**Hand-over after the visit: tethered eight-wheeled rocker-bogie rover**

The customer runs science shows in schools and halls and builds its own show equipment. The high point of the show is a rover that drives slowly over volunteers lying on the floor. It needs about five rovers a year.

What the rover must do:
- Cross a soft obstacle 140 mm high, such as a volunteer's legs or lower back.
- Leave 180 mm of clear height under its middle.
- Go no faster than 0.15 m/s.
- Turn on the spot on hall floors, smooth or carpeted.
- Carry nothing. The operator walks alongside and steers by eye.

Limits:
- It travels in a case with room for 950 x 480 x 310 mm, tether unplugged.
- One person lifts it, so 9 kg at most.
- It must stand 80 N sideways at the floor on any one tyre, and 250 N from someone leaning on its middle.
- Hair and clothing must not reach gear teeth.

It plugs into the customer's hand box, which stays as it is. The box gives 12 V, up to 15 A, and has a latching stop button. The tether is 5 m long and 7 mm thick, with six 0.5 mm² cores and a GX16-6 plug rated 5 A a pin. Each side of the rover gets a plus, a minus and a command line, fused at 5 A: 12 V means forward, 0 V back, open means stop. The rover may draw no more than 72 W for long. A jammed wheel must lose its power within seconds.

Shows run indoors, on dusty floors, several times a day. A failed motor must be changed at the venue with hex keys and no soldering.

The maker is a small laboratory workshop. It can't make moulds or press tools for five rovers, and one fitter assembles each of them.

# The design

**What driving over people asks for**

1. **Loads.** I size for 8 kg, or 10 N a wheel on flat ground. The side push is the hard case. At an end wheel, 80 N acts 254 mm below the rocker pivot and 340 mm from it. If the other tyres on that side give no help, the pivot sees √(20.3² + 27.2²) = 34 N·m.

2. **Wheel size.** I take 160 x 65 mm tyres, 224 mm apart in a bogie and 232 mm between bogies. The length is 340 + 340 + 160 = 840 mm. With the same gaps, 200 mm tyres need 1,000 mm and miss the case. A 120 mm tyre would face a step higher than itself.

**A middle with nothing in it**

3. **One bare shaft, no body.** A body with a differential to level it would hang over the volunteer and carry nothing. A single cross shaft joins the two rockers, each free to swing 25° either way. One end of a rocker raised 140 mm needs asin(140/456) = 18°. A dowel through the shaft meets lugs on a stop plate at the limit.

4. **Shaft.** It is 7075-T6, 16 mm thick, with 12 mm journals. The full 34 N·m gives 34,000/170 = 200 MPa at a journal, against a yield near 500 MPa. Leaning gives 125 N × 178.5 mm = 22 N·m at the middle, or 55 MPa.

5. **Rocker pivots.** A turned housing through each beam holds two 6901 bearings 31 mm apart. The side push loads each with 34/0.031 = 1.1 kN, below a typical static rating of about 1.5 kN.

**Arms that fold without trapping the rover**

6. **Rockers.** Each is a 30 x 35 x 1.5 mm 6061 tube with a leg at 45° on each end. The legs are channels bent from 2.5 mm 5052 sheet, open downward so that the bogie can swing into them. The bogie pivots lie 228 mm out and 108 mm down. Three 7 mm pins pass through leg, tube and a solid block at each knee, so the joint doesn't rely on friction.

7. **Bogies.** These are 25 x 35 x 1.5 mm tubes, 270 mm long, on plastic bushes over a stainless sleeve. The side push gives √(11.7² + 9.0²) = 14.7 N·m, or 640 N on bushes 23 mm apart; they are good for 3.6 kN. One bogie beam also has a small hole and a slot in its inner wall.

8. **Swing.** The outer wheel can rise 90°, the inner wheel 32.6°, where the beam meets a bumper. A bogie that rears past its dead centre could stay up. A rubber lip on the leg therefore meets it at 66° and pushes it back.

**Slow, strong and closed wheel drives**

9. **One motor per wheel.** A chain along each side would have to cross two moving pivots to reach the wheels. Each wheel instead gets a 12 V, 35 rpm gear motor that reaches into its hollow hub. Mounted directly on the axle, that motor would drive at 0.29 m/s, and the wheel load would hang on its own bush.

10. **Gear stage.** A 19-tooth pinion drives 46 teeth on the axle. Speed is 35 × 19/46 = 14.5 rpm, or 0.12 m/s. Hauling all 8 kg straight up needs 78 N/8 × 0.08 m = 0.78 N·m a wheel. The drive gives 1.16 N·m continuously and 3.2 N·m at its current limit.

11. **Bearings.** Two 608s, 14 mm apart between centres, carry the axle. The side push loads them with 80 × 80/14 = 460 N, against a static rating near 1.4 kN. The teeth push the pinion with up to 190 N, so a 686 bearing in the gear cover supports the end of the motor shaft.

12. **Current.** Each motor's driver stops at 0.96 A. That is 1.4 N·m at the gearbox, which fails at 2 N·m. A resettable fuse behind it holds 0.35 A and opens at 0.75 A, so the lasting draw is at most 8 × 12 × 0.75 = 72 W. Four motors at their limit take 3.8 A, inside the 5 A a side.

**Wires that cross moving joints**

13. **Boards and leads.** Two boards sit on the right rocker, one for each side's wheels. The pivot housing and its screws nearly fill the beam, so no lead passes them inside. Leads run through bogie, leg and beam; the left ones cross along the shaft. Clips under the shaft hold the tether and its socket, and the tether's own clip takes any pull before the plug does.

**Making five a year without moulds**

- Beams: sawn tube with milled holes; all features are straight through the walls.
- Legs: laser cut, bent, then reamed through both flanges in line. A relief ends each bend.
- Shaft, pins, sleeves, bosses, hubs and pivot housings: turned.
- Drive housings, covers, stop plates and knee blocks: milled 6061, with bearing seats cut in one set-up where they must align.
- Axle gears and pinions: 42CrMo4, turned and hobbed.
- Motor caps and board covers: sintered PA12, which needs no tool.
- Lip buffers: cut from rubber profile. Foam rings, and the pads under the drives' screws: cut from sheet.
- Bought: tyres, motors, bearings, bushes, connectors, clips and screws.

**Order of assembly**

1. Put inner bearing, motor, pinion and axle in the housing; grease; fit the cover with its bearings. Tighten the motor's screws last, once the cover's bearing has lined up its shaft. Solder the pigtail and fit the cap.
2. Press boss and bushes into the bogie beam; add sleeve, leads and two drives.
3. Glue the buffer to the leg and pin the bogie in.
4. Fit the pivot housing and stop plate, and bed the knee blocks in epoxy. Feed the leads in, add the legs, ream the knees and pin them.
5. Press the stop dowels into the shaft and slide both sides onto it; fit boards, wheels and tether.

**Changing a motor**

- Part the plug in the open end of the bogie.
- Undo two M4 screws through the holes in the beam's top. Tip the bogie to reach the inner drive.
- Fit a spare drive and move the wheel over to it.

**Check against the brief**

- Case: met, 840 x 428 x 276 mm including leads. To take the tether off, its clip must be unscrewed as well.
- Mass: met on estimate. Wheels 3.0, bogies 3.6, rockers 1.1 and the rest 0.3 add up to 8 kg. Weigh the first one.
- 140 mm obstacle: to be tested. Torque suffices; grip decides. On a narrow obstacle, a bogie with its inner wheel up and its outer wheel on the floor needs at least asin(140/224) = 39° and has 32.6°. That happens as the front bogie comes off and as the rear one climbs on, so a wheel then hangs free and the others must push. Before release, work out the grip they then need; if a floor can't give it, the inner wheel's swing must grow.
- Clear middle: met, about 214 mm at the tether.
- Speed: met, 0.12 m/s unloaded.
- Turning on the spot: missed on grippy floors. I estimate that it works at a grip of 0.7; from about 0.8 the leading wheels lift and it hardly turns. The high pivots of bogies and rockers are the cause. Both must come down before release, with 180 mm still clear under the middle, and the turn must then be tried on carpet.
- 250 N lean: met by calculation. The highest stress I find is about 80 MPa, at the shaft's tapped clip seat, against about 500.
- 80 N side push: met by calculation in shaft, bearings and beams (44 MPa from bending alone at the rocker beam's pivot hole, against about 240). The drives' mounts, at 80 × 0.1285 = 10.3 N·m, must still be worked out. The bend reliefs of the legs are estimated at 130 MPa against 193 MPa yield and are to be tested.
- Gear teeth: met, closed in.
- Finger traps: missed. The gaps from bogie to leg and from bogie to rocker beam still close on fingers, and in a school hall hands won't always stay off. They must be guarded through the whole swing before release, and a reared bogie must still sink back. The model still has the high pivots and lacks these guards.
- Hand box: met, with three pins a side and at most 3.8 A on 5 A.
- 72 W: met, but with nothing to spare if every motor sits just below its fuse's opening current. At the current that the fuses hold for good it is 8 × 12 × 0.35 = 34 W. The boards come on top, but even at a grip of 1 the wheels slip at 0.78/3.3 = 0.24 A, or 23 W in all plus idling.
- Stop on release: to be tested. An open command line shorts the motors; there is no mechanical brake. The stop button unpowers the boards, so only gear drag then holds the rover on a slope: work that out too.
- Jammed wheel: to be tested, with the fuse's trip time. At 0.96 A it may be slow; the boards then need a timed cut-off.
- Motor change: met, with a spare drive made up beforehand.
- Dust and daily use: to be tested. The ball bearings are sealed, but the bogies' plastic bushes are not.
- Five a year, no moulds, one fitter: met.

Two more points are open: a reared bogie may take half a minute to sink back, so its lip must push harder, or the customer must be asked whether the show can wait; and the motor's torque per ampere is inferred, so I measure it on the first motor.

design.py (build123d, millimetres) builds the pieces and their assembly, and ends with product, the parts list, where each made piece names the folder of its shop programs. Its other words: bodies: what moves as one, the first standing still; joins: how the copies of a body hold; joints: a tree, each at 0 in the pose drawn; flexible: thin and springy; stops: copies that meet at the end of a range; couples: gears, screws, belts and cables; followers: pushed along until they touch; rolls: how it runs on the floor; cables: drawn only; order: each copy with the way it comes from, and how far; show: about six seconds of the product at work; along: threaded on before the wire is fixed; limbs: a latch, tab or flap that bends as part of its piece; yearly: how many are made in a year; spec: the ratings, loads, sizes and flows of such a product; drives: what moves each axis; tolerances: datums, sizes and fits that matter, by piece. Part 1 of 2:

FILE: design.py
"""Tethered eight-wheeled rocker-bogie rover: +x is forward, +y left, z up."""

import math

from build123d import *


# ---- Skeleton
TYRE_D, TYRE_W = 160, 65
WHEEL_X, WHEEL_DROP = 112, 66  # bogie pivot to axle
BOGIE_X, BOGIE_DROP = 228, 108  # rocker pivot to bogie pivot
ROCKER_Y = 124  # middle plane of a rocker and its bogies
ROCKER_Z = TYRE_D / 2 + WHEEL_DROP + BOGIE_DROP
DRIVE_Y = 50  # middle plane of the bogie to the motor's front face
ROCKER_SWING = 25  # each way on the cross shaft
BOGIE_SWING = 90  # outer wheel rising
SLIDING_N, LEANING_N = 80, 250  # a side push that slides the whole rover, and a hand on the cross shaft

# ---- Threads and standard parts
PITCH = {3: 0.5, 4: 0.7, 5: 0.8}
CLEARANCE = {3: 3.4, 4: 4.5}
BUTTON_HEAD = {3: (5.7, 1.65, 2), 5: (9.5, 2.75, 3)}  # ISO 7380: across, high, key
CAP_HEAD = {3: (5.5, 3, 2.5), 4: (7, 4, 3)}  # ISO 4762: across, high, key
WHEEL_BEARING = (8, 22, 7, 12.5)  # 608: bore, outside, width, inner ring
ROCKER_BEARING = (12, 24, 6, 15.8)  # 6901
PINION_BEARING = (6, 13, 5, 8.2)  # 686
BUSH_BORE, BUSH_D, BUSH_L, BUSH_FLANGE, BUSH_T = 10, 12, 7, 18, 1  # flanged plain bush, good for 3.6 kN
KEY_B, KEY_L, KEY_SHAFT_DEPTH, KEY_HUB_DEPTH = 2, 10, 1.2, 1  # DIN 6885 A
WASHER_D, WASHER_BORE, WASHER_T = 15, 5.3, 1  # ISO 7093 M5
RIVET_NUT_HOLE, RIVET_NUT_HEAD_T, RIVET_NUT_L = 5, 0.8, 8.2
BUMPER_D, BUMPER_H = 10, 3
SLIP = 0.02  # taken off a journal or pilot
PRESS, BEARING_PRESS = 0.02, 0.01  # taken off the hole for a dowel, and for a bearing; shoulders keep each bearing in
BEARINGS = (WHEEL_BEARING, ROCKER_BEARING, PINION_BEARING)
WHEEL_SEAT, ROCKER_SEAT, PINION_SEAT = (size[1] - BEARING_PRESS for size in BEARINGS)
LEAD_IN = 0.4

# ---- Tubes
TUBE_H, TUBE_WALL, TUBE_R = 35, 1.5, 0.5
BEAM_W, BOGIE_W = 30, 25
BOGIE_L = 270
SLOT_X, SLOT_Z, SLOT_L, SLOT_W, SLOT_HOLE_X, SLOT_HOLE_D = -114, 6, 25, 4, -90, 5  # in the inner wall of the left front bogie
GROMMET_HOLE, GROMMET_BORE, GROMMET_FLANGE, GROMMET_LIP = 16, 12, 2, 2.5  # the plugs of a motor lead pass it
WIDE_GROMMET_HOLE, WIDE_GROMMET_BORE = 20, 15  # a supply plug passes it
ACCESS_D = 8  # for the key of the mount screws
MOUNT_PAD_L, MOUNT_PAD_W, MOUNT_PAD_T, MOUNT_PAD_R = 44, BOGIE_W - 2 * TUBE_WALL - 0.6, 3, 2

# ---- Rocker leg: x from the bogie pivot up the leg, z toward its web
LEG_ANGLE, LEG_L = 45, 158
LEG_T, LEG_BEND_R = 2.5, 2.5
LEG_INSIDE = BEAM_W + 0.6  # bend and tube each stray by 0.3; the screws draw the flanges in
LEG_WEB = 22  # pivot to the outside of the web
LEG_NOSE_R, LEG_CORNER_R = TUBE_H / 2, 8
KNEE_ALONG, KNEE_ACROSS, KNEE_PITCH = 149, 8, 18
KNEE_PATTERN = [(0, 0), (-KNEE_PITCH, 0), (0, -KNEE_PITCH)]
KNEE_SCREWS = [(KNEE_ALONG + x, KNEE_ACROSS + z) for x, z in KNEE_PATTERN]
KNEE_W, KNEE_R = BEAM_W - 2 * TUBE_WALL - 0.4, 5  # clears the scatter of the raw tube's bore; epoxy fills the gap, so the walls are clamped on solid
PIN_D, PIN_L, PIN_THREAD, PIN_CHAMFER = 7, BEAM_W + 2 * LEG_T - 0.6, 11, 0.3  # at knees and bogie pivots; it ends below the faces of the leg
BUFFER_L, BUFFER_GRIP, BUFFER_OVER, BUFFER_UNDER = 24, 12, 2, 5.5  # along the edge of the web; up it; thick over and under it
BUFFER_REACH, BUFFER_TIP, BUFFER_ROOT, BUFFER_LEFT = 22, 4.5, 1, 3  # its lip
WEB_START = TUBE_H / 2 / math.sin(math.radians(LEG_ANGLE)) + LEG_WEB + BUFFER_LEFT  # the upright bogie squeezes the buffer against this edge
LEG_RELIEF_R = 4  # ends each bend, 1.5 mm into the flat of the flange
LEG_RELIEF_X, LEG_RELIEF_Z = WEB_START - LEG_RELIEF_R, LEG_WEB - LEG_T
LEG_RELIEF_ARC = 180 - math.degrees(math.asin((LEG_RELIEF_Z - LEG_NOSE_R) / LEG_RELIEF_R))
CLIP_AT = 100


def on_leg(along, across):
    """A point of the front leg as (x, z) from the rocker pivot."""
    c, s = math.cos(math.radians(LEG_ANGLE)), math.sin(math.radians(LEG_ANGLE))
    return BOGIE_X - along * c + across * s, along * s + across * c - BOGIE_DROP


# ---- Rocker beam: its mitred ends stay clear of the bends of the legs
MITRE_X = BOGIE_X - BOGIE_DROP + (LEG_WEB - LEG_T - LEG_BEND_R) / math.sin(math.radians(LEG_ANGLE))
BEAM_END = 153  # the tip is cut back for the leads
HARNESS_X = 36  # the grommets of the left beam
BOGIE_REACH = math.hypot(BOGIE_L / 2, TUBE_H / 2)
BUMPER_ANGLE = math.asin((BOGIE_DROP - TUBE_H / 2 - BUMPER_H) / BOGIE_REACH)
BUMPER_X = BOGIE_X - BOGIE_REACH * math.cos(BUMPER_ANGLE)
BOGIE_LIFT = round(math.degrees(BUMPER_ANGLE - math.atan(TUBE_H / BOGIE_L)), 1)  # inner wheel rising, until the bogie's corner meets the bumper

# ---- Bogie pivot
SLEEVE_D, SLEEVE_L = BUSH_BORE - 2 * SLIP, LEG_INSIDE - 0.2  # the flanges clamp the sleeve, and leave the bogie 0.4 of end play
BOSS_D, BOSS_PRESS, BOSS_L = 20, 0.04, SLEEVE_L - 2 * BUSH_T - 0.4
BOSS_WAIST_D, BOSS_WAIST_L = 15, 17
COLLAR_D, COLLAR_T = 22, (BOSS_L - BOGIE_W) / 2

# ---- Rocker pivot: z outward from the beam's outer face
FLANGE_W, FLANGE_T, FLANGE_R, FLANGE_SCREWS = 35, 5, 5, 25
FLANGE_HOLES = [(i * FLANGE_SCREWS / 2, j * FLANGE_SCREWS / 2) for i, j in ((-1, -1), (-1, 1), (1, 1), (1, -1))]
BARREL_D, BARREL_L, BARREL_BORE = 28, BEAM_W + 2, 19
WAIST_D, WAIST_FROM, WAIST_TO = 22, -24, -4  # saves weight
LUG_D, LUG_BORE, LUG_H = 30, 18, 7
PILOT_DEPTH = 2.5
SHAFT_D = 16
SHAFT_THREAD = 11
SHAFT_SHOULDER = ROCKER_Y + BEAM_W / 2 - BARREL_L
SHAFT_END = ROCKER_Y + BEAM_W / 2 + FLANGE_T + 0.2  # with end play
SHAFT_FLAT, SHAFT_FLAT_L, CLAMP_TURN = 6, 12.4, 45  # two notches key the clamps, turned so that plug and tether hang plumb under the shaft
DOWEL_D, DOWEL_L = 5, 30
DOWEL_Y = ROCKER_Y - BEAM_W / 2 - FLANGE_T - LUG_H / 2

# ---- Wheel drive: z outward along the axle from the motor's front face, y up
MOTOR_D, MOTOR_GEARS, MOTOR_CAN_D, MOTOR_L = 37, 26.5, 34.5, 57.3  # 37 mm gear motor
MOTOR_OFFSET, MOTOR_RING, MOTOR_BOSS_D, MOTOR_BOSS_H = 7, 31, 12, 6
MOTOR_SHAFT_D, MOTOR_SHAFT_L, MOTOR_FLAT, MOTOR_FLAT_L = 6, 21, 5.5, 12
TERMINAL_X, TERMINAL_L = 11, 6
VOLTS, MOTOR_RPM, MOTOR_RATED, MOTOR_STALL, MOTOR_STALL_A = 12, 35, 0.7, 2.85, 2  # V, rpm, N m, N m, A; its gears give way at 2 N m, short of the stall, so the current is limited
DRIVER_LIMIT_A, MOTOR_FUSE_A, MOTOR_TRIP_A = 0.96, 0.35, 0.75  # what a bridge gives at most, what the resettable fuse behind it holds for good, and where it opens
MODULE, PINION_TEETH, GEAR_TEETH, BACKLASH, MESH_EFFICIENCY = 0.8, 19, 46, 0.06, 0.96
RATIO = GEAR_TEETH / PINION_TEETH
WHEEL_NM_PER_A = MOTOR_STALL / MOTOR_STALL_A * RATIO * MESH_EFFICIENCY
PINION_Y = MODULE * (PINION_TEETH + GEAR_TEETH) / 2
MOTOR_Y = PINION_Y - MOTOR_OFFSET
TEETH_FROM, TEETH_TO = MOTOR_SHAFT_L - MOTOR_FLAT_L, 14.5
CASE_R, CASE_LOW_R, CASE_LOW = 20.5, 22.5, -4  # the gear case is round about the motor's middle and about CASE_LOW
CASE_FLOOR, CASE_TOP = 8, 16.5
GEAR_ROOM_D, PINION_ROOM_D, RELIEF_D = 40, 19, 17
GEAR_HOLES, GEAR_HOLE_D, GEAR_HOLE_R = 6, 7, 10.5  # save weight
HOUSING_BACK, HOUSING_BORE, BOSS_HOLE = -58, 37.5, 12.4  # the motor floats in both until its screws are tight
HEAD_TOP = WHEEL_DROP - TUBE_H / 2
LIP_Z, LIP_T, LIP_H = BOGIE_W / 2 - DRIVE_Y, 2, 1.5  # squares the axle to the bogie beam
MOUNT_X, MOUNT_THREAD = 15, 8
MOTOR_HOLES = [(MOTOR_RING / 2 * math.cos(math.radians(a)), MOTOR_Y + MOTOR_RING / 2 * math.sin(math.radians(a))) for a in range(30, 360, 60)]
MOTOR_SCREWS = [(x, y) for x, y in MOTOR_HOLES if abs(x) > 1 and y > MOTOR_Y]  # through cover and case, 2.5 mm into the gearbox, which allows 3
COVER_SCREWS, M3_THREAD = [(17, MOTOR_Y), (-17, MOTOR_Y), (0, -(GEAR_ROOM_D / 2 + CASE_LOW_R - CASE_LOW) / 2)], 6
COVER_T, COVER_PILOT, COVER_LIP, COVER_HOLE = 3, 1.5, 1.5, 14
COVER_BOSS_R, COVER_DOME_R, COVER_RELIEF_D = 13.5, 10, 10.5
PINION_BEARING_Z = MOTOR_SHAFT_L - PINION_BEARING[2]
PINION_HUB_D, PINION_END = 9, PINION_BEARING_Z - 0.3
INNER_BEARING_Z, OUTER_BEARING_Z = CASE_FLOOR - WHEEL_BEARING[2], CASE_TOP - COVER_PILOT
COVER_SEAT = OUTER_BEARING_Z + WHEEL_BEARING[2]
AXLE_D, AXLE_SHOULDER_D, AXLE_START, AXLE_PLAY = WHEEL_BEARING[0], 11.5, 1.5, 0.2
CAP_H, CAP_FLOOR, CAP_BORE, CAP_SPIGOT, CAP_WINDOW = 8.5, 1.5, 35, 3, 16
CAP_SCREW_Y, CAP_SCREW_GRIP, COUNTERBORE_D, CAP_LEAD_D = 43, 3, 6.5, 4.5
LEAD_TIE_X, LEAD_Y, LEAD_Z = 14, MOTOR_Y - 1.5, -61.5

# ---- Wheel, in the drive's frame
RING_D, RING_BORE, RING_L = 10.5, 8.1, 2.3  # between hub and outer bearing
HUB_FACE_D, HUB_SEAT_D, HUB_RIM_D, HUB_BOSS_D = 86, 104, 110, 26
HUB_RIM_Z, HUB_RIM_T, HUB_SEAT_END, HUB_BOSS_CHAMFER = -27, 2, -20, 1
HUB_WEB_Z, HUB_FACE_Z, HUB_BOSS_Z = COVER_SEAT + RING_L, 26.5, 36
HUB_CONE_END, HUB_WALL, HUB_FLOOR_D = 22.5, 1.5, 82
AXLE_END, AXLE_THREAD = HUB_BOSS_Z - 0.4, 9
HUB_WASHER_D, HUB_WASHER_BORE, HUB_WASHER_T = 12, 3.2, 2.5
KEY_Z = HUB_WEB_Z + 0.3 + KEY_L / 2
TYRE_Z = 4.5  # middle of the tread
TYRE_OUTER, TYRE_INNER = TYRE_Z + TYRE_W / 2, TYRE_Z - TYRE_W / 2
LUGS, TYRE_CROWN = 18, TYRE_D / 2 - 5  # the lugs stand on the crown
FOAM_D, FOAM_BORE, FOAM_T = 142, 100, 20
LUG_PLAN = [(-19, 0.5), (-11, 0.5), (3, 18), (6, 34), (-6, 34), (-7, 19)]  # round the tyre, across it

# ---- Drive boards: x along the beam, y up, z outward from its outer face
BOX_X, BOX_L, BOX_W, BOX_H, BOX_WALL, BOX_R = 57, 76, 34, 14, 1.6, 3
BOX_GAP, BOX_POST_D, BOX_SCREW_SEAT = 0.3, 8.5, 7.5
BOARD_L, BOARD_W, BOARD_T, BOARD_R, BOARD_HOLE = 71, 29, 1.6, 2, 3.2
BOARD_SCREWS = [(-31, 7), (31, 7)]
HEADER_Y, MOTOR_HEADERS = -8, [-22.5, -13.5, 13.5, 22.5]
WINDOW_Y, WINDOW_L, WINDOW_W, WINDOW_R = -9, 55, 12.5, 3.5  # 1 mm clear of the supply plug and of its latch
PAD_L, PAD_W, PAD_T, PAD_Y = 50, 12, 1, 5
XH = (7.4, 5.75, 7, 9.8)  # JST XH, 2 ways: header's length, width and height, mated height
VH_L, VH_BASE, VH_WALL_H, VH_MATED = 11.8, 3.2, 9.4, 16.5  # JST VH, 3 ways
VH_BACK, VH_FRONT, VH_WALL, VH_RAMP, VH_LATCH = 4.8, -2, -3.1, -3.7, -5.7  # across it, from the row of pins
SM_W, SM_T, SM_SHROUD_T, SM_BODY_L, SM_SHROUD_L, SM_PLUG_L, SM_PITCH = 8, 5, 6.8, 12, 7, 8, 2.5  # JST SM, 2 ways, wire to wire
XH_PITCH, VH_PITCH, VH_HOLE, PIN_ROW = 2.5, 3.96, 1.7, HEADER_Y - 0.55

# ---- Tether connector, GX16, and wiring
GX_THREAD, GX_FRONT, GX_RING_D, GX_INSIDE = 16, 11.5, 19, 13.2
GX_PLUG_L, GX_SOCKET_L, GX_BODY_D, GX_CABLE = 39, 28, 17, 7  # the socket's length is taken behind its thread
CLAMP_W, CLAMP_T, CLAMP_LINER, CLAMP_BEND, CLAMP_HOLE = 12, 0.8, 1.5, 1.5, 5.3  # rubber-lined P-clips
SOCKET_CLAMP, TETHER_CLAMP = (16, 15.5), (6, 11.5)  # bore, and from it to the screw; each is 1 mm under what it grips
SOCKET_CLAMP_Y, TETHER_CLAMP_Y, SOCKET_GRIP = -34, 46, 9  # along the cross shaft; from the clamp to the socket's thread
LEAD_D, WIRE_D, TETHER_D = 1.5, 1.8, GX_CABLE  # 0.34 mm2 to a motor, 0.5 mm2 to a board
SOCKET_CLIP_X = 105  # in a bogie beam, where a finger reaches the plug from the open end
BEND = 3.2  # diameters
SERVICE_LOOP = 20  # lets a board be drawn out and unplugged
TIE_W, TIE_T, TIE_LOOP_D = 3.6, 1.2, 8
LEAD_TIE_W, LEAD_TIE_T, LEAD_TIE_HEAD, LEAD_BUNDLE = 2.5, 1, (5, 4.7, 3.6), 3.3
TIE_OFFSET = (SHAFT_D + TIE_LOOP_D) / 2
HARNESS_TIE_Y = 62  # the leads lie on the cross shaft, the tether under it
BUNDLE_R = 2.2  # the eight wires that cross
TETHER_RISE = [(110, 50, -30), (190, 20, -36), (275, 0, 50), (290, 0, 126)]
LEAD_UNDER, LEAD_ACROSS, LEAD_HIGH, LEAD_OVER = 7, 16.5, 12, 21  # under a buffer, under a leg's web, in a beam, over a stop plate

UP = (Align.CENTER, Align.CENTER, Align.MIN)
DOWN = (Align.CENTER, Align.CENTER, Align.MAX)


# ---- Features


def blind_hole(d, depth):
    Cylinder(d / 2, depth, align=DOWN, mode=Mode.SUBTRACT)


def drill_depth(d, thread):
    return thread + 3 * PITCH[d]


def tapped_hole(d, thread):
    blind_hole(d, thread)
    blind_hole(d - PITCH[d], drill_depth(d, thread))


def rims(part, d, z):
    """The circular edges of diameter d at height z."""
    return part.edges().filter_by(GeomType.CIRCLE).filter_by(lambda e: abs(2 * e.radius - d) < 0.005 and abs(e.arc_center.Z - z) < 0.005)


def half_section(points, radii=None):
    """An outline of (r, z) points to revolve about z; radii rounds some of its corners, by their index."""
    with BuildSketch() as section:
        with BuildLine():
            Polyline(*points, close=True)
        make_face()
        for k, r in (radii or {}).items():
            fillet(section.vertices().sort_by_distance((*points[k], 0))[0], r)
    return Plane.XZ * section.sketch


def gear_outline(teeth):
    """Involute teeth of 20 degrees, the first on +x."""
    pitch_r = MODULE * teeth / 2
    base_r, root_r, tip_r = pitch_r * math.cos(math.radians(20)), pitch_r - 1.25 * MODULE, pitch_r + MODULE
    foot_r = max(base_r, root_r)

    def involute(r):
        a = math.acos(min(base_r / r, 1))
        return math.tan(a) - a

    def flank(r, side, turn):
        a = turn + side * ((math.pi * MODULE / 2 - BACKLASH) / (2 * pitch_r) + involute(pitch_r) - involute(r))
        return r * math.cos(a), r * math.sin(a)

    with BuildSketch() as outline:
        with BuildLine():
            for k in range(teeth):
                turn, after = 2 * math.pi * k / teeth, 2 * math.pi * (k + 1) / teeth
                for side in (-1, 1):
                    if foot_r > root_r:
                        Line(flank(root_r, side, turn), flank(foot_r, side, turn))
                    ThreePointArc(*(flank(r, side, turn) for r in (foot_r, pitch_r, tip_r)))
                RadiusArc(flank(tip_r, -1, turn), flank(tip_r, 1, turn), -tip_r)
                RadiusArc(flank(root_r, 1, turn), flank(root_r, -1, after), -root_r)
        make_face()
    return outline.sketch


def d_bore_outline():
    with BuildSketch() as outline:
        Circle(MOTOR_SHAFT_D / 2)
        with Locations((0, MOTOR_FLAT - MOTOR_SHAFT_D / 2)):
            Rectangle(MOTOR_SHAFT_D, MOTOR_SHAFT_D, align=(Align.CENTER, Align.MIN), mode=Mode.SUBTRACT)
    return outline.sketch


def case_outline():
    return Pos(0, CASE_LOW) * belt_outline(CASE_LOW_R, CASE_R, MOTOR_Y - CASE_LOW)


def head_outline(top):
    """Round below the motor, square above it."""
    with BuildSketch() as outline:
        with BuildLine():
            CenterArc((0, MOTOR_Y), CASE_R, 180, 180)
            Polyline((CASE_R, MOTOR_Y), (CASE_R, top), (-CASE_R, top), (-CASE_R, MOTOR_Y))
        make_face()
    return outline.sketch


def belt_outline(r0, r1, distance):
    """Two circles, at the origin and above it, with their tangents."""
    lean = math.asin((r0 - r1) / distance)
    a, b = (r0 * math.cos(lean), r0 * math.sin(lean)), (r1 * math.cos(lean), distance + r1 * math.sin(lean))
    with BuildSketch() as outline:
        with BuildLine():
            ThreePointArc((-a[0], a[1]), (0, -r0), a)
            Line(a, b)
            ThreePointArc(b, (0, distance + r1), (-b[0], b[1]))
            Line((-b[0], b[1]), (-a[0], a[1]))
        make_face()
    return outline.sketch


def flange_outline():
    with BuildSketch() as outline:
        RectangleRounded(FLANGE_W, FLANGE_W, FLANGE_R)
    return outline.sketch


def lug_outlines():
    apex = DOWEL_D / 2 / math.cos(math.radians(ROCKER_SWING))
    flare = apex + LUG_D * math.tan(math.radians(ROCKER_SWING))
    with BuildSketch() as outlines:
        Circle(LUG_D / 2)
        Polygon((0, apex), (-LUG_D, flare), (-LUG_D, -flare), (0, -apex), (LUG_D, -flare), (LUG_D, flare), align=None, mode=Mode.SUBTRACT)
    return outlines.sketch


def knee_outline():
    with BuildSketch() as outline:
        Polygon(*KNEE_PATTERN, align=None)
        offset(amount=KNEE_R)
    return outline.sketch


def mount_pad_outline():
    with BuildSketch() as outline:
        RectangleRounded(MOUNT_PAD_L, MOUNT_PAD_W, MOUNT_PAD_R)
        with Locations((-MOUNT_X, 0), (MOUNT_X, 0)):
            Circle(CLEARANCE[4] / 2, mode=Mode.SUBTRACT)
    return outline.sketch


def tube_section(width):
    with BuildSketch() as section:
        RectangleRounded(width, TUBE_H, TUBE_R)
        Rectangle(width - 2 * TUBE_WALL, TUBE_H - 2 * TUBE_WALL, mode=Mode.SUBTRACT)
    return Plane.YZ * section.sketch


# ---- Frame


def make_cross_shaft():
    journal = ROCKER_BEARING[0] - SLIP
    with BuildPart() as shaft:
        Cylinder(SHAFT_D / 2, 2 * SHAFT_SHOULDER)
        Cylinder(journal / 2, 2 * SHAFT_END)
        for end in (-1, 1):
            chamfer(rims(shaft, journal, end * SHAFT_END) + rims(shaft, SHAFT_D, end * SHAFT_SHOULDER), LEAD_IN)
        with Locations(Plane.XY.offset(SHAFT_END), Plane.YX.offset(SHAFT_END)):
            tapped_hole(5, SHAFT_THREAD)
        with Locations(*[Rot(0, 0, CLAMP_TURN) * Location((0, 0, end * DOWEL_Y), (0, 90, 0)) for end in (-1, 1)]):
            Hole((DOWEL_D - PRESS) / 2)
        with Locations(*[Plane((0, -SHAFT_FLAT, -y), x_dir=(1, 0, 0), z_dir=(0, -1, 0)) for y in (SOCKET_CLAMP_Y, TETHER_CLAMP_Y)]):
            Box(SHAFT_D, SHAFT_FLAT_L, SHAFT_D, align=UP, mode=Mode.SUBTRACT)
            Hole(5 / 2)  # M5
    return shaft.part


def make_pivot_housing():
    seat, width = ROCKER_SEAT, ROCKER_BEARING[2]
    with BuildPart() as housing:
        extrude(flange_outline(), amount=FLANGE_T)
        Cylinder((BARREL_D - 2 * SLIP) / 2, BARREL_L, align=DOWN)
        with BuildSketch(Plane.XY.offset(WAIST_FROM)):
            Circle(BARREL_D)
            Circle(WAIST_D / 2, mode=Mode.SUBTRACT)
        extrude(amount=WAIST_TO - WAIST_FROM, mode=Mode.SUBTRACT)
        Hole(BARREL_BORE / 2)
        with Locations(Plane.XY.offset(FLANGE_T), Plane.YX.offset(BARREL_L)):
            blind_hole(seat, width)
        chamfer(rims(housing, seat, FLANGE_T) + rims(housing, seat, -BARREL_L) + rims(housing, BARREL_D - 2 * SLIP, -BARREL_L), LEAD_IN)
        with Locations(*FLANGE_HOLES):
            Hole(CLEARANCE[3] / 2)
    return housing.part


def make_stop_plate():
    """z inward from the beam's inner face. The shaft's dowel swings between the two lugs."""
    with BuildPart() as plate:
        extrude(flange_outline(), amount=FLANGE_T)
        extrude(Pos(Z=FLANGE_T) * lug_outlines(), amount=LUG_H, dir=(0, 0, 1))
        Hole(LUG_BORE / 2)
        with Locations(Plane.YX):
            blind_hole(BARREL_D, PILOT_DEPTH)
        chamfer(rims(plate, BARREL_D, 0), LEAD_IN)
        with Locations(*FLANGE_HOLES):
            Hole(3 / 2)  # M3
    return plate.part


KNEE_HOLES = [(end * x, z) for end in (-1, 1) for x, z in (on_leg(*screw) for screw in KNEE_SCREWS)]
BOARD_XS = (-BOX_X, BOX_X)


def make_rocker_beam(grommet_x, grommet_hole):
    """x along the beam from its pivot, -y outward."""
    rise = TUBE_H / 2
    with BuildPart() as beam:
        extrude(tube_section(BEAM_W), amount=BEAM_END, both=True)
        with BuildSketch(Plane.XZ):
            Polygon((MITRE_X + rise, -rise), (MITRE_X + rise, rise), (MITRE_X - rise, rise), align=None)
            mirror(about=Plane.YZ)
            Circle(BARREL_D / 2)
            with Locations(*FLANGE_HOLES):
                Circle(CLEARANCE[3] / 2)
            with Locations(*KNEE_HOLES):
                Circle(PIN_D / 2)
        extrude(amount=BEAM_W, both=True, mode=Mode.SUBTRACT)
        with BuildSketch(Plane.XZ):
            with Locations((-grommet_x, 0), (grommet_x, 0)):
                Circle(grommet_hole / 2)
        extrude(amount=-BEAM_W, mode=Mode.SUBTRACT)
    return beam.part


def make_left_beam():
    return make_rocker_beam(HARNESS_X, GROMMET_HOLE)


def make_right_beam():
    with BuildPart() as beam:
        add(make_rocker_beam(BOX_X, WIDE_GROMMET_HOLE))
        with BuildSketch(Plane.XZ):  # windows and rivet nuts for the boards
            with Locations(*[(x, 0) for x in BOARD_XS]):
                with Locations((0, WINDOW_Y)):
                    RectangleRounded(WINDOW_L, WINDOW_W, WINDOW_R)
                with Locations(*BOARD_SCREWS):
                    Circle(RIVET_NUT_HOLE / 2)
        extrude(amount=BEAM_W, mode=Mode.SUBTRACT)
    return beam.part


def make_rocker_leg():
    """A channel, open downward so that the bogie can swing into it."""
    half = LEG_INSIDE / 2 + LEG_T
    with BuildPart() as leg:
        with BuildSketch(Plane.YZ.offset(-LEG_NOSE_R)) as channel:
            Polygon((-half, -LEG_NOSE_R), (LEG_T - half, -LEG_NOSE_R), (LEG_T - half, LEG_WEB - LEG_T), (half - LEG_T, LEG_WEB - LEG_T), (half - LEG_T, -LEG_NOSE_R), (half, -LEG_NOSE_R), (half, LEG_WEB), (-half, LEG_WEB), align=None)
            fillet(channel.vertices().group_by(Axis.Y)[1], LEG_BEND_R)
            fillet(channel.vertices().group_by(Axis.Y)[-1], LEG_BEND_R + LEG_T)
        extrude(amount=LEG_L + LEG_NOSE_R)
        with BuildSketch(Plane.XZ) as side:
            with BuildLine():
                CenterArc((0, 0), LEG_NOSE_R, 90, 180)
                Polyline((0, -LEG_NOSE_R), (LEG_L, -LEG_NOSE_R), (LEG_L, LEG_WEB + 1), (WEB_START, LEG_WEB + 1), (WEB_START, LEG_RELIEF_Z))
                relief = CenterArc((LEG_RELIEF_X, LEG_RELIEF_Z), LEG_RELIEF_R, 0, -LEG_RELIEF_ARC)
                Line(relief @ 1, (0, LEG_NOSE_R))
            make_face()
            fillet(side.vertices().sort_by_distance((LEG_L, -LEG_NOSE_R, 0))[0], LEG_CORNER_R)
            with Locations((0, 0), *KNEE_SCREWS):
                Circle(PIN_D / 2, mode=Mode.SUBTRACT)
        extrude(amount=2 * half, both=True, mode=Mode.INTERSECT)
    return leg.part


def make_knee_block():
    """Fills the end of a rocker beam. Three link pins key both flanges of the leg to it, so the knee does not rest on friction"""
    with BuildPart() as block:
        extrude(knee_outline(), amount=KNEE_W / 2, both=True)
        with Locations(*KNEE_PATTERN):
            Hole(PIN_D / 2)
    return block.part


BUFFER_SECTION = [
    (-BUFFER_REACH, BUFFER_OVER), (-BUFFER_REACH, BUFFER_OVER - BUFFER_TIP), (0, -LEG_T - BUFFER_UNDER), (BUFFER_GRIP, -LEG_T - BUFFER_UNDER),
    (BUFFER_GRIP, -LEG_T), (0, -LEG_T), (0, 0), (BUFFER_GRIP, 0), (BUFFER_GRIP, BUFFER_OVER)]


def make_edge_buffer():
    """A length of lipped rubber channel, 70 Shore A, on the lower edge of a leg's web. A rearing bogie meets the lip at 66 degrees,
    short of its dead centre at 71, and folds it into the leg. The lip pushes back with 0.5 N m at 80 degrees and 1.4 at 86,
    against 0.25 and 0.4 from the weight, so the bogie sinks back as the rover drives on"""
    with BuildPart() as buffer:
        with BuildSketch():
            Polygon(*BUFFER_SECTION, align=None)
        extrude(amount=BUFFER_L / 2, both=True)
    return buffer.part


def make_link_pin():
    """Fits reamed holes in both flanges of a leg, and takes a screw in each end"""
    with BuildPart() as pin:
        Cylinder((PIN_D - SLIP) / 2, PIN_L)
        chamfer(pin.edges().filter_by(GeomType.CIRCLE), PIN_CHAMFER)
        Hole((5 - PITCH[5]) / 2)
        with Locations(Plane.XY.offset(PIN_L / 2), Plane.YX.offset(PIN_L / 2)):
            blind_hole(5, PIN_THREAD)
    return pin.part


def make_pivot_sleeve():
    """Sits on a link pin, clamped between the flanges of the leg; the bogie's bushes run on it"""
    with BuildPart() as sleeve:
        Cylinder(SLEEVE_D / 2, SLEEVE_L)
        Hole(PIN_D / 2)
        chamfer(sleeve.edges().filter_by(GeomType.CIRCLE), PIN_CHAMFER)
    return sleeve.part


def make_spacer_ring():
    with BuildPart() as ring:
        Cylinder(RING_D / 2, RING_L, align=UP)
        Hole(RING_BORE / 2)
    return ring.part


MOUNT_HOLES = [end * WHEEL_X + side * MOUNT_X for end in (-1, 1) for side in (-1, 1)]


def make_bogie_beam():
    with BuildPart() as beam:
        extrude(tube_section(BOGIE_W), amount=BOGIE_L / 2, both=True)
        with Locations(Plane.XZ):
            Hole(BOSS_D / 2)
        with BuildSketch():
            Circle(GROMMET_HOLE / 2)
            with Locations(*[(x, 0) for x in MOUNT_HOLES]):
                Circle(ACCESS_D / 2)
        extrude(amount=TUBE_H, mode=Mode.SUBTRACT)
        with Locations(*[(x, 0) for x in MOUNT_HOLES]):
            blind_hole(CLEARANCE[4], TUBE_H)
    return beam.part


def make_slotted_bogie_beam():
    """The left front one, with a hole and a slot in the inner wall of its outer arm."""
    with BuildPart() as beam:
        add(make_bogie_beam())
        with BuildSketch(Plane.XZ):
            with Locations((SLOT_X, SLOT_Z)):
                SlotOverall(SLOT_L, SLOT_W)
            with Locations((SLOT_HOLE_X, 0)):
                Circle(SLOT_HOLE_D / 2)
        extrude(amount=-BOGIE_W, mode=Mode.SUBTRACT)
    return beam.part


def make_mount_pad():
    """Lies on the floor of a bogie beam and takes a drive's load to both walls"""
    with BuildPart() as pad:
        extrude(mount_pad_outline(), amount=MOUNT_PAD_T)
    return pad.part


def make_bogie_boss():
    """Pressed through the bogie beam up to its collar; a flanged bush is pressed into each end"""
    with BuildPart() as boss:
        Cylinder((BOSS_D + BOSS_PRESS) / 2, BOSS_L)
        with BuildSketch():
            Circle(BOSS_D)
            Circle(BOSS_WAIST_D / 2, mode=Mode.SUBTRACT)
        extrude(amount=BOSS_WAIST_L / 2, both=True, mode=Mode.SUBTRACT)
        with Locations((0, 0, BOGIE_W / 2)):
            Cylinder(COLLAR_D / 2, COLLAR_T, align=UP)
        Hole(BUSH_D / 2)
        chamfer(rims(boss, BUSH_D, BOSS_L / 2) + rims(boss, BUSH_D, -BOSS_L / 2) + rims(boss, BOSS_D + BOSS_PRESS, -BOSS_L / 2), LEAD_IN)
    return boss.part


# ---- Wheel drive


def make_motor_housing():
    with BuildPart() as housing:
        extrude(case_outline(), amount=CASE_TOP)
        with Locations((0, MOTOR_Y)):
            Cylinder(CASE_R, -HOUSING_BACK, align=DOWN)
        extrude(Pos(Z=HOUSING_BACK) * head_outline(HEAD_TOP), amount=LIP_Z - HOUSING_BACK, dir=(0, 0, 1))
        extrude(Pos(Z=LIP_Z) * head_outline(HEAD_TOP + LIP_H), amount=LIP_T, dir=(0, 0, 1))
        with Locations((0, MOTOR_Y)):
            blind_hole(HOUSING_BORE, -HOUSING_BACK)
        with Locations((0, 0, CASE_TOP)):
            blind_hole(GEAR_ROOM_D, CASE_TOP - CASE_FLOOR)
            blind_hole(WHEEL_SEAT, CASE_TOP - INNER_BEARING_Z)
            blind_hole(RELIEF_D, CASE_TOP + 1)
        chamfer(rims(housing, WHEEL_SEAT, CASE_FLOOR) + rims(housing, GEAR_ROOM_D, CASE_TOP) + rims(housing, HOUSING_BORE, HOUSING_BACK), LEAD_IN)
        with Locations((0, 0, CASE_TOP)):
            with Locations((0, PINION_Y)):
                blind_hole(PINION_ROOM_D, CASE_TOP - CASE_FLOOR)
                blind_hole(BOSS_HOLE, CASE_TOP)
            with Locations(*MOTOR_SCREWS):
                blind_hole(CLEARANCE[3], CASE_TOP)
            with Locations(*COVER_SCREWS):
                tapped_hole(3, M3_THREAD)
        with Locations(*[Plane((side * MOUNT_X, HEAD_TOP, -DRIVE_Y), z_dir=(0, 1, 0)) for side in (-1, 1)]):
            tapped_hole(4, MOUNT_THREAD)
        with Locations(Plane((0, CAP_SCREW_Y, HOUSING_BACK), z_dir=(0, 0, -1))):
            tapped_hole(3, M3_THREAD)
    return housing.part


def make_gear_cover():
    """Shuts the greased gears in, and carries the outer bearings of axle and motor shaft. The small bearing lines the floating
    motor up, and only then are the motor's two screws tightened through the cover."""
    pilot = GEAR_ROOM_D - 2 * SLIP
    with BuildPart() as cover:
        extrude(Pos(Z=CASE_TOP) * case_outline(), amount=COVER_T)
        extrude(Pos(Z=CASE_TOP) * belt_outline(COVER_BOSS_R, COVER_DOME_R, PINION_Y), amount=COVER_SEAT + COVER_LIP - CASE_TOP, dir=(0, 0, 1))
        with Locations((0, 0, CASE_TOP)):
            Cylinder(pilot / 2, COVER_PILOT, align=DOWN)
        with Locations((0, 0, COVER_SEAT)):
            blind_hole(WHEEL_SEAT, WHEEL_BEARING[2])
            with Locations((0, PINION_Y)):
                blind_hole(COVER_RELIEF_D, WHEEL_BEARING[2])
        with Locations((0, PINION_Y, MOTOR_SHAFT_L)):
            blind_hole(PINION_SEAT, PINION_BEARING[2])
        with Locations((0, PINION_Y, CASE_TOP)):
            blind_hole(PINION_ROOM_D, COVER_PILOT)
        Hole(COVER_HOLE / 2)
        chamfer(rims(cover, WHEEL_SEAT, OUTER_BEARING_Z) + rims(cover, PINION_SEAT, CASE_TOP), LEAD_IN)
        with Locations(*COVER_SCREWS, *MOTOR_SCREWS):
            Hole(CLEARANCE[3] / 2)
    return cover.part


def make_axle_gear():
    """Axle and gear in one piece, of 42CrMo4 as sold at 30 HRC"""
    journal = AXLE_D - SLIP
    with BuildPart() as axle:
        with Locations((0, 0, AXLE_START)):
            Cylinder(journal / 2, AXLE_END - AXLE_START, align=UP)
        chamfer(axle.edges().filter_by(GeomType.CIRCLE), LEAD_IN)
        with Locations((0, 0, OUTER_BEARING_Z)):
            Cylinder(AXLE_SHOULDER_D / 2, OUTER_BEARING_Z - CASE_FLOOR - AXLE_PLAY, align=DOWN)
        extrude(Pos(Z=TEETH_FROM) * gear_outline(GEAR_TEETH), amount=TEETH_TO - TEETH_FROM, dir=(0, 0, 1))
        with PolarLocations(GEAR_HOLE_R, GEAR_HOLES):
            Hole(GEAR_HOLE_D / 2)
        with BuildSketch(Plane((AXLE_D / 2, 0, KEY_Z), x_dir=(0, 0, 1), z_dir=(1, 0, 0))):
            SlotOverall(KEY_L, KEY_B)
        extrude(amount=-KEY_SHAFT_DEPTH, mode=Mode.SUBTRACT)
        with Locations((0, 0, AXLE_END)):
            tapped_hole(3, AXLE_THREAD)
    return axle.part


def make_pinion():
    """Its D bore sits on the flat of the motor's shaft, between the flat's end and the outer bearing"""
    with BuildPart() as pinion:
        extrude(Pos(Z=TEETH_FROM) * gear_outline(PINION_TEETH), amount=TEETH_TO - TEETH_FROM, dir=(0, 0, 1))
        with Locations((0, 0, TEETH_TO)):
            Cylinder(PINION_HUB_D / 2, PINION_END - TEETH_TO, align=UP)
        chamfer(rims(pinion, PINION_HUB_D, PINION_END), LEAD_IN)
        extrude(d_bore_outline(), amount=PINION_END, dir=(0, 0, 1), mode=Mode.SUBTRACT)
    return pinion.part


def make_motor_cap():
    back = HOUSING_BACK - CAP_H
    with BuildPart() as cap:
        extrude(Pos(Z=back) * head_outline(HEAD_TOP - 0.5), amount=CAP_H, dir=(0, 0, 1))
        fillet(cap.edges().filter_by(Axis.Z).group_by(Axis.Y)[-1], 3)
        fillet(cap.faces().sort_by(Axis.Z)[0].edges(), 1)
        with Locations((0, MOTOR_Y, HOUSING_BACK + CAP_SPIGOT)):
            Cylinder(HOUSING_BORE / 2 - 0.25, CAP_SPIGOT, align=DOWN)
            blind_hole(CAP_BORE, CAP_SPIGOT + CAP_H - CAP_FLOOR)
            Hole(CAP_WINDOW / 2)
        with Locations(Location((0, LEAD_Y, LEAD_Z), (0, 90, 0))):  # the lead leaves by either side
            Hole(CAP_LEAD_D / 2)
        with Locations((0, CAP_SCREW_Y, HOUSING_BACK - CAP_SCREW_GRIP)):
            Hole(CLEARANCE[3] / 2)
            blind_hole(COUNTERBORE_D, CAP_H)
    return cap.part


def make_wheel_hub():
    """A deep dish that goes over the drive; its two seats take the beads of the tyre."""
    seat, face, mouth = HUB_SEAT_D / 2, HUB_FACE_D / 2, HUB_SEAT_D / 2 - HUB_WALL
    section = half_section([
        (0, HUB_WEB_Z), (HUB_FLOOR_D / 2, HUB_WEB_Z), (mouth, HUB_SEAT_END), (mouth, HUB_RIM_Z), (HUB_RIM_D / 2, HUB_RIM_Z), (HUB_RIM_D / 2, HUB_RIM_Z + HUB_RIM_T),
        (seat, HUB_RIM_Z + HUB_RIM_T), (seat, HUB_SEAT_END), (face, HUB_CONE_END), (face, HUB_FACE_Z), (HUB_BOSS_D / 2, HUB_FACE_Z), (HUB_BOSS_D / 2, HUB_BOSS_Z), (0, HUB_BOSS_Z)])
    with BuildPart() as hub:
        revolve(section, Axis.Z)
        Hole(AXLE_D / 2)
        chamfer(rims(hub, HUB_BOSS_D, HUB_BOSS_Z), HUB_BOSS_CHAMFER)
        chamfer(rims(hub, HUB_FACE_D, HUB_FACE_Z) + rims(hub, HUB_RIM_D, HUB_RIM_Z) + rims(hub, 2 * mouth, HUB_RIM_Z) + rims(hub, AXLE_D, HUB_WEB_Z) + rims(hub, AXLE_D, HUB_BOSS_Z), LEAD_IN)
        with Locations((0, 0, HUB_WEB_Z)):
            Box(AXLE_D / 2 + KEY_HUB_DEPTH, KEY_B, HUB_BOSS_Z - HUB_WEB_Z, align=(Align.MIN, Align.CENTER, Align.MIN), mode=Mode.SUBTRACT)
    return hub.part


def make_wheel_washer():
    """Spans the hub's bore, so that the screw presses the hub against its spacer ring."""
    with BuildPart() as washer:
        Cylinder(HUB_WASHER_D / 2, HUB_WASHER_T, align=UP)
        Hole(HUB_WASHER_BORE / 2)
    return washer.part


def make_foam_ring():
    """Two of them fill a tyre and back its tread"""
    with BuildPart() as ring:
        Cylinder(FOAM_D / 2, FOAM_T, align=UP)
        Hole(FOAM_BORE / 2)
    return ring.part


# ---- Electrics


def make_drive_board():
    with BuildPart() as board:
        with BuildSketch():
            RectangleRounded(BOARD_L, BOARD_W, BOARD_R)
            with Locations(*BOARD_SCREWS):
                Circle(BOARD_HOLE / 2, mode=Mode.SUBTRACT)
            with Locations(*[(pin * VH_PITCH, PIN_ROW) for pin in (-1, 0, 1)]):
                Circle(VH_HOLE / 2, mode=Mode.SUBTRACT)
        extrude(amount=BOARD_T)
    return board.part


def make_board_cover():
    """Its two posts press the board onto the rivet nuts."""
    with BuildPart() as cover:
        with BuildSketch(Plane.XY.offset(BOX_GAP)):
            RectangleRounded(BOX_L, BOX_W, BOX_R)
        extrude(amount=BOX_H - BOX_GAP)
        fillet(cover.faces().sort_by(Axis.Z)[-1].edges(), BOX_WALL)
        with BuildSketch():
            RectangleRounded(BOX_L - 2 * BOX_WALL, BOX_W - 2 * BOX_WALL, BOX_R - BOX_WALL)
        extrude(amount=BOX_H - BOX_WALL, mode=Mode.SUBTRACT)
        with BuildSketch(Plane.XY.offset(RIVET_NUT_HEAD_T + BOARD_T)):
            with Locations(*BOARD_SCREWS):
                Circle(BOX_POST_D / 2)
        extrude(amount=BOX_H - BOX_WALL - RIVET_NUT_HEAD_T - BOARD_T)
        with Locations(*[(x, y, BOX_H) for x, y in BOARD_SCREWS]):
            blind_hole(CAP_HEAD[3][0] + 0.5, BOX_H - BOX_SCREW_SEAT)
            Hole(CLEARANCE[3] / 2)
    return cover.part


# ---- Bought parts


def make_tyre():
    """A hollow model-truck tyre with stepped beads and alternating chevron lugs."""
    face, seat, rim = HUB_FACE_D / 2, HUB_SEAT_D / 2, HUB_RIM_Z + HUB_RIM_T
    carcass = half_section([
        (face, HUB_CONE_END), (face, 30), (56, TYRE_OUTER + 0.5), (71, 30), (TYRE_CROWN + 0.5, TYRE_Z), (71, -21), (61, TYRE_INNER + 0.5), (HUB_RIM_D / 2 + 0.5, rim), (seat, rim), (seat, HUB_SEAT_END)],
        {1: 1.5, 2: 14, 3: 11, 4: 35, 5: 11, 6: 7})
    room = half_section([
        (seat, HUB_SEAT_END), (seat + 2, HUB_SEAT_END), (seat + 2, rim + 2), (61, TYRE_INNER + 2.3), (69.5, -20), (TYRE_CROWN - 1, TYRE_Z), (69.5, 29), (56, TYRE_OUTER - 1.3),
        (face + 2, 29), (face + 2, HUB_CONE_END), (face, HUB_CONE_END)], {3: 5, 4: 9, 5: 33, 6: 9, 7: 12})
    tread = half_section([(60, TYRE_OUTER - 3), (78, TYRE_OUTER - 4), (TYRE_D / 2, TYRE_Z + 12), (TYRE_D / 2, TYRE_Z - 12), (78, TYRE_INNER + 4), (62, TYRE_INNER + 3)], {1: 6, 2: 35, 3: 35, 4: 6})
    with BuildPart() as band:
        revolve(tread, Axis.Z)
    lugs = []
    for side in (-1, 1):
        with BuildPart() as lug:
            with BuildSketch(Plane.YZ.offset(50)):
                Polygon(*[(y, TYRE_Z + side * z) for y, z in LUG_PLAN][::side], align=None)
            extrude(amount=35)
            add(band.part, mode=Mode.INTERSECT)
        lugs.append(lug.part)
    with BuildPart() as tyre:
        revolve(carcass, Axis.Z)
        for k, lug in enumerate(lugs):
            with PolarLocations(0, LUGS, start_angle=k * 180 / LUGS + 5):
                add(lug)
        revolve(room, Axis.Z, mode=Mode.SUBTRACT)
    return tyre.part


def make_gear_motor():
    with BuildPart() as motor:
        with Locations((0, -MOTOR_OFFSET)):
            Cylinder(MOTOR_D / 2, MOTOR_GEARS, align=DOWN)
            Cylinder(MOTOR_CAN_D / 2, MOTOR_L, align=DOWN)
            with PolarLocations(MOTOR_RING / 2, 6, 30):
                blind_hole(3, 3)
        fillet(rims(motor, MOTOR_CAN_D, -MOTOR_L), 2)
        Cylinder(MOTOR_BOSS_D / 2, MOTOR_BOSS_H, align=UP)
        Cylinder(MOTOR_SHAFT_D / 2 + 0.03, 2 * MOTOR_BOSS_H, mode=Mode.SUBTRACT)
        with Locations((0, -MOTOR_OFFSET, -MOTOR_L)):
            Cylinder(5, 2.5, align=DOWN)  # rear bearing
            with Locations((-TERMINAL_X, 0), (TERMINAL_X, 0)):
                Box(0.5, 3, TERMINAL_L, align=DOWN)
    return motor.part


def make_gear_motor_shaft():
    with BuildPart() as shaft:
        with Locations((0, 0, MOTOR_SHAFT_L)):
            Cylinder(MOTOR_SHAFT_D / 2, MOTOR_SHAFT_L + MOTOR_BOSS_H - 0.1, align=DOWN)
        chamfer(rims(shaft, MOTOR_SHAFT_D, MOTOR_SHAFT_L), 0.5)
        with Locations((0, MOTOR_FLAT - MOTOR_SHAFT_D / 2, MOTOR_SHAFT_L)):
            Box(MOTOR_SHAFT_D, MOTOR_SHAFT_D, MOTOR_FLAT_L, align=(Align.CENTER, Align.MIN, Align.MAX), mode=Mode.SUBTRACT)
    return shaft.part


def make_capacitor():
    """A ceramic disc whose legs reach the motor's two terminals."""
    with BuildPart() as capacitor:
        with Locations((0, 12)):
            Cylinder(2.5, 2.5)
        with BuildSketch():
            Polygon((TERMINAL_X - 0.25, 0), (TERMINAL_X - 0.25, 11), (0, 11), (0, 10.5), (TERMINAL_X - 0.75, 10.5), (TERMINAL_X - 0.75, 0), align=None)
            mirror(about=Plane.YZ)
        extrude(amount=0.25, both=True)
    return capacitor.part


def make_inner_ring(bore, outside, width, ring):
    with BuildPart() as inner:
        Cylinder(ring / 2, width, align=UP)
        Hole(bore / 2)
        chamfer(rims(inner, bore, 0) + rims(inner, bore, width), 0.2)
    return inner.part


def make_outer_ring(bore, outside, width, ring):
    """With its two seals, which lie below its faces."""
    with BuildPart() as outer:
        Cylinder(outside / 2, width, align=UP)
        chamfer(outer.edges().filter_by(GeomType.CIRCLE), 0.3)
        with Locations(Plane.XY.offset(width), Plane.YX):
            blind_hole(outside - (ring - bore) * 0.7, 0.3)
        Hole(ring / 2 + 0.05)
    return outer.part


def make_bogie_bush():
    with BuildPart() as bush:
        Cylinder(BUSH_D / 2, BUSH_L - BUSH_T, align=DOWN)
        Cylinder(BUSH_FLANGE / 2, BUSH_T, align=UP)
        Hole(BUSH_BORE / 2)
        chamfer(rims(bush, BUSH_D, BUSH_T - BUSH_L) + rims(bush, BUSH_BORE, BUSH_T) + rims(bush, BUSH_FLANGE, BUSH_T), LEAD_IN)
    return bush.part


def hex_socket(key, top, depth):
    with BuildSketch() as socket:
        RegularPolygon(key / 2, 6, major_radius=False)
    extrude(Pos(Z=top) * socket.sketch, amount=-depth, mode=Mode.SUBTRACT)


def make_button_screw(d, length):
    across, high, key = BUTTON_HEAD[d]
    with BuildPart() as screw:
        with BuildSketch(Plane.XZ):
            with BuildLine():
                Polyline((0.65 * key, high), (0, high), (0, -length), (0.38 * d, -length), (d / 2, 0.12 * d - length), (d / 2, 0), (across / 2, 0), (across / 2, 0.15 * high))
                RadiusArc((across / 2, 0.15 * high), (0.65 * key, high), -0.55 * across)
            make_face()
        revolve(axis=Axis.Z)
        hex_socket(key, high, 0.6 * high)
    return screw.part


def make_cap_screw(d, length):
    across, high, key = CAP_HEAD[d]
    with BuildPart() as screw:
        Cylinder(across / 2, high, align=UP)
        Cylinder(d / 2, length, align=DOWN)
        chamfer(rims(screw, across, high) + rims(screw, d, -length), 0.1 * d)
        hex_socket(key, high, 0.55 * high)
    return screw.part


def make_shaft_washer():
    with BuildPart() as washer:
        Cylinder(WASHER_D / 2, WASHER_T, align=UP)
        fillet(rims(washer, WASHER_D, WASHER_T), 0.2)
        Hole(WASHER_BORE / 2)
    return washer.part


def make_key():
    with BuildPart() as key:
        with BuildSketch():
            SlotOverall(KEY_L, KEY_B)
        extrude(amount=KEY_B)
        chamfer(key.edges().group_by(Axis.Z)[0] + key.edges().group_by(Axis.Z)[-1], 0.2)
    return key.part


def make_dowel():
    with BuildPart() as dowel:
        Cylinder(DOWEL_D / 2, DOWEL_L, align=UP)
        chamfer(dowel.edges().filter_by(GeomType.CIRCLE), 0.4)
    return dowel.part


def make_rivet_nut():
    """Drawn without the bulge that setting it raises"""
    with BuildPart() as nut:
        Cylinder(4, RIVET_NUT_HEAD_T, align=UP)
        Cylinder(RIVET_NUT_HOLE / 2 - 0.05, RIVET_NUT_L, align=DOWN)
        chamfer(rims(nut, RIVET_NUT_HOLE - 0.1, -RIVET_NUT_L), 0.4)
        Hole(3 / 2)
        Hole(3.7 / 2, 4.5)  # the neck that folds
    return nut.part


def make_grommet(hole, bore):
    with BuildPart() as grommet:
        with Locations((0, 0, GROMMET_FLANGE / 2), (0, 0, -TUBE_WALL - GROMMET_FLANGE / 2)):
            Cylinder(hole / 2 + GROMMET_LIP, GROMMET_FLANGE)
        fillet(grommet.edges().filter_by(GeomType.CIRCLE), 0.8)
        Cylinder(hole / 2, TUBE_WALL, align=DOWN)
        Hole(bore / 2)
    return grommet.part


def make_bumper():
    with BuildPart() as bumper:
        Cone(BUMPER_D / 2 - 0.8, BUMPER_D / 2, BUMPER_H, align=DOWN)
    return bumper.part


def make_cable_clip():
    """Stuck on by its top face; the leads run along x."""
    with BuildPart() as clip:
        Box(14, 18, 1, align=DOWN)
        with BuildSketch(Plane.YZ):
            Polygon((7, -1), (7, -7.2), (-7, -7.2), (-7, -3), (-5.8, -3), (-5.8, -6), (5.8, -6), (5.8, -1), align=None)
        extrude(amount=4, both=True)
    return clip.part


def make_cable_tie():
    """Drawn round the cross shaft and the leads beside it."""
    with BuildPart() as tie:
        extrude(belt_outline(SHAFT_D / 2 + TIE_T, TIE_LOOP_D / 2 + TIE_T, TIE_OFFSET), amount=TIE_W / 2, both=True)
        with Locations((SHAFT_D / 2 + 2.3, 0)):
            Box(4.6, 6.4, 6.2)
        extrude(belt_outline(SHAFT_D / 2, TIE_LOOP_D / 2, TIE_OFFSET), amount=TIE_W, both=True, mode=Mode.SUBTRACT)
    return tie.part

def make_lead_tie():
    """Drawn tight round a motor's two wires inside its cap, so that a pull does not reach the terminals."""
    r, (length, width, height) = LEAD_BUNDLE / 2, LEAD_TIE_HEAD
    with BuildPart() as tie:
        with Locations((-r - LEAD_TIE_T / 2, 0, -r - height / 2)):
            Box(length, width, height)
            fillet(tie.edges().filter_by(Axis.Z), length / 5)
            fillet(tie.faces().sort_by(Axis.Z)[0].edges(), LEAD_TIE_T / 3)
            Box(2 * LEAD_TIE_T, LEAD_TIE_W + 0.6, height, mode=Mode.SUBTRACT)
            Box(LEAD_TIE_T, LEAD_TIE_W, height)  # the tail, cut flush
        with BuildSketch(Plane.XZ):
            for radius, mode in ((r + LEAD_TIE_T, Mode.ADD), (r, Mode.SUBTRACT)):
                Circle(radius, mode=mode)
                Rectangle(radius, radius, align=Align.MAX, mode=mode)
        extrude(amount=LEAD_TIE_W / 2, both=True)
    return tie.part


def make_thermal_pad():
    with BuildPart() as pad:
        Box(PAD_L, PAD_W, PAD_T, align=UP)
    return pad.part


def make_header(length, width, height, mated):
    """A shrouded socket with a keying slot; it hangs under the board."""
    with BuildPart() as header:
        Box(length, width, height, align=DOWN)
        with Locations((0, 0, -2)):
            Box(length - 1.4, width - 1.4, height, align=DOWN, mode=Mode.SUBTRACT)
            with Locations((0, width / 2)):
                Box(2, 2, height, align=DOWN, mode=Mode.SUBTRACT)
    return header.part


def make_board_plug(length, width, height, mated):
    with BuildPart() as plug:
        with Locations((0, 0, -2)):
            Box(length - 1.4 + 2 * PRESS, width - 1.4, mated - 2, align=DOWN)
            with Locations((0, width / 2 - 0.7)):
                Box(1.8, 1.2, height - 2, align=DOWN)  # key
        with Locations((0, 0, -mated)):
            Box(length, width - 1.4, 1, align=UP)  # grip
    return plug.part


def make_supply_header():
    """The plug's latch hooks behind the ramp on its wall."""
    with BuildPart() as header:
        with BuildSketch(Plane.YZ):
            Polygon((VH_BACK, 0), (VH_WALL, 0), (VH_WALL, 2.4 - VH_WALL_H), (VH_RAMP, 2.4 - VH_WALL_H), (VH_WALL, -VH_WALL_H), (VH_FRONT, -VH_WALL_H), (VH_FRONT, -VH_BASE), (VH_BACK, -VH_BASE), align=None)
        extrude(amount=VH_L / 2, both=True)
    return header.part


def make_supply_plug():
    catch, arm = 2.5 - VH_WALL_H, VH_LATCH + 1.2
    with BuildPart() as plug:
        with Locations((0, VH_FRONT, -VH_BASE)):
            Box(VH_L, VH_BACK - VH_FRONT, VH_MATED - VH_BASE, align=(Align.CENTER, Align.MIN, Align.MAX))
        with BuildSketch(Plane.YZ):  # latch
            Polygon((VH_FRONT, -VH_WALL_H - 2), (arm, -VH_WALL_H - 2), (arm, catch), (VH_WALL - 0.1, catch), (arm, catch + 3), (VH_LATCH, catch + 3),
                    (VH_LATCH, -VH_MATED), (arm, -VH_MATED), (arm, -VH_WALL_H - 3.2), (VH_FRONT, -VH_WALL_H - 3.2), align=None)
        extrude(amount=VH_L / 4, both=True)
    return plug.part


def make_lead_socket():
    """Its body lies along x about the origin, its shroud opens toward +x."""
    with BuildPart() as socket:
        Box(SM_BODY_L, SM_W, SM_T)
        with Locations((SM_BODY_L / 2 + SM_SHROUD_L / 2, 0)):
            Box(SM_SHROUD_L, SM_W, SM_SHROUD_T)
            Box(SM_SHROUD_L, SM_W - 2, SM_T, mode=Mode.SUBTRACT)
            with Locations((0, 0, SM_T / 2)):
                Box(SM_SHROUD_L, 1.4, 1, mode=Mode.SUBTRACT)  # keyway
    return socket.part


def make_lead_plug():
    """Drawn where it sits in its socket; the hook of its latch is left out"""
    mouth = SM_BODY_L / 2 + SM_SHROUD_L
    with BuildPart() as plug:
        with Locations((mouth - SM_SHROUD_L / 2, 0)):
            Box(SM_SHROUD_L, SM_W - 2 + 2 * PRESS, SM_T)
            with Locations((0, 0, SM_T / 2)):
                Box(SM_SHROUD_L, 1.2, 0.8)  # key
        with Locations((mouth + SM_PLUG_L / 2, 0)):
            Box(SM_PLUG_L, SM_W - 1, SM_T)
        with Locations((mouth + 2, 0, -SM_SHROUD_T / 2 - 0.2)):  # latch
            Box(SM_PLUG_L + 4, 3, 1, align=DOWN)
            Box(1.2, 3, SM_T / 2, align=UP)
    return plug.part


def gx_shell(front, length):
    """The body behind the front of a GX16 plug or line socket, with its cable clamp."""
    with BuildPart() as shell:
        revolve(half_section([(0, front), (GX_BODY_D / 2, front), (GX_BODY_D / 2, length - 11), (GX_CABLE / 2 + 2, length - 8), (GX_CABLE / 2 + 2, length), (0, length)]), Axis.Z)
        with Locations((0, 0, length - 3.5)):
            Box(GX_BODY_D - 1, 5, 5)
        with Locations((0, 0, length)):
            blind_hole(GX_CABLE, 20)
    return shell.part


def make_tether_socket():
    """A line socket: its solder cups lie inside the shell."""
    with BuildPart() as socket:
        add(FLIP * gx_shell(0, GX_SOCKET_L))
        Cylinder(GX_THREAD / 2, GX_FRONT, align=UP)
        chamfer(rims(socket, GX_THREAD, GX_FRONT), 0.4)
        with Locations((0, 0, GX_FRONT)):
            blind_hole(GX_INSIDE, GX_FRONT - 1)
            with Locations((0, GX_INSIDE / 2)):
                Box(2.2, 1.2, GX_FRONT - 1, align=DOWN, mode=Mode.SUBTRACT)  # keyway
    return socket.part


def make_tether_plug():
    """With its screwed ring."""
    ring_from, ring_to = 3.5, 14.2
    with BuildPart() as plug:
        with BuildSketch(Plane.XY.offset(ring_from)):
            Circle(GX_RING_D / 2)
            with PolarLocations(GX_RING_D / 2, 30):
                Rectangle(0.7, 0.8, mode=Mode.SUBTRACT)
        extrude(amount=ring_to - ring_from)
        Cylinder(GX_THREAD / 2, GX_FRONT - 1, align=UP, mode=Mode.SUBTRACT)
        Cylinder(GX_INSIDE / 2 - 0.15, ring_to, align=UP)
        add(gx_shell(ring_to, GX_PLUG_L))
    return plug.part


def clamp_height(bore):
    return bore / 2 + CLAMP_LINER + CLAMP_T


def make_clamp_band(bore, reach):
    """The steel of a P-clip. It lies on z = 0; what it grips runs along y, and its screw is at x = reach."""
    middle, upper, end = clamp_height(bore), 1.5 * CLAMP_T + 0.05, reach + CLAMP_W / 2
    loop, bend = middle - CLAMP_T / 2, CLAMP_BEND + CLAMP_T / 2
    fall = math.degrees(math.asin((middle - upper - bend) / (loop + bend)))
    foot = (loop + bend) * math.cos(math.radians(fall))
    with BuildPart() as band:
        with BuildLine(Plane.XZ) as path:
            Line((end, CLAMP_T / 2), (0, CLAMP_T / 2))
            CenterArc((0, middle), loop, -90, -270 - fall)
            CenterArc((foot, upper + bend), bend, 180 - fall, 90 + fall)
            Line((foot, upper), (end, upper))
        with BuildSketch(Plane((end, 0, CLAMP_T / 2), x_dir=(0, 1, 0), z_dir=(-1, 0, 0))):
            Rectangle(CLAMP_W, CLAMP_T)
        sweep(path=path.line)
        with Locations((reach, 0)):
            Hole(CLAMP_HOLE / 2)
        fillet(band.edges().filter_by(Axis.Z).group_by(Axis.X)[-1], 0.4 * CLAMP_W)
    return band.part


def make_clamp_liner(bore, reach):
    """Drawn before it is squeezed, and without its lips"""
    with BuildPart() as liner:
        with BuildSketch(Plane.YZ) as strip:
            with Locations((0, CLAMP_T + CLAMP_LINER / 2)):
                Rectangle(CLAMP_W + 2, CLAMP_LINER)
        revolve(strip.sketch, Axis((0, 0, clamp_height(bore)), (0, 1, 0)), 290)
    return liner.part


# ---- Places. A rocker or bogie has x along it and -y outward; the left side is the right side turned round.
OUTWARD, INWARD, FLIP = Rot(90, 0, 0), Rot(-90, 0, 0), Rot(180, 0, 0)
ENDS = (-1, 1)
CENTRE = Pos(0, 0, ROCKER_Z)
SHAFT = CENTRE * Rot(0, CLAMP_TURN, 0)
ROCKERS = [CENTRE * Rot(0, 0, turn) * Pos(0, -ROCKER_Y, 0) for turn in (0, 180)]
RIGHT = ROCKERS[0]
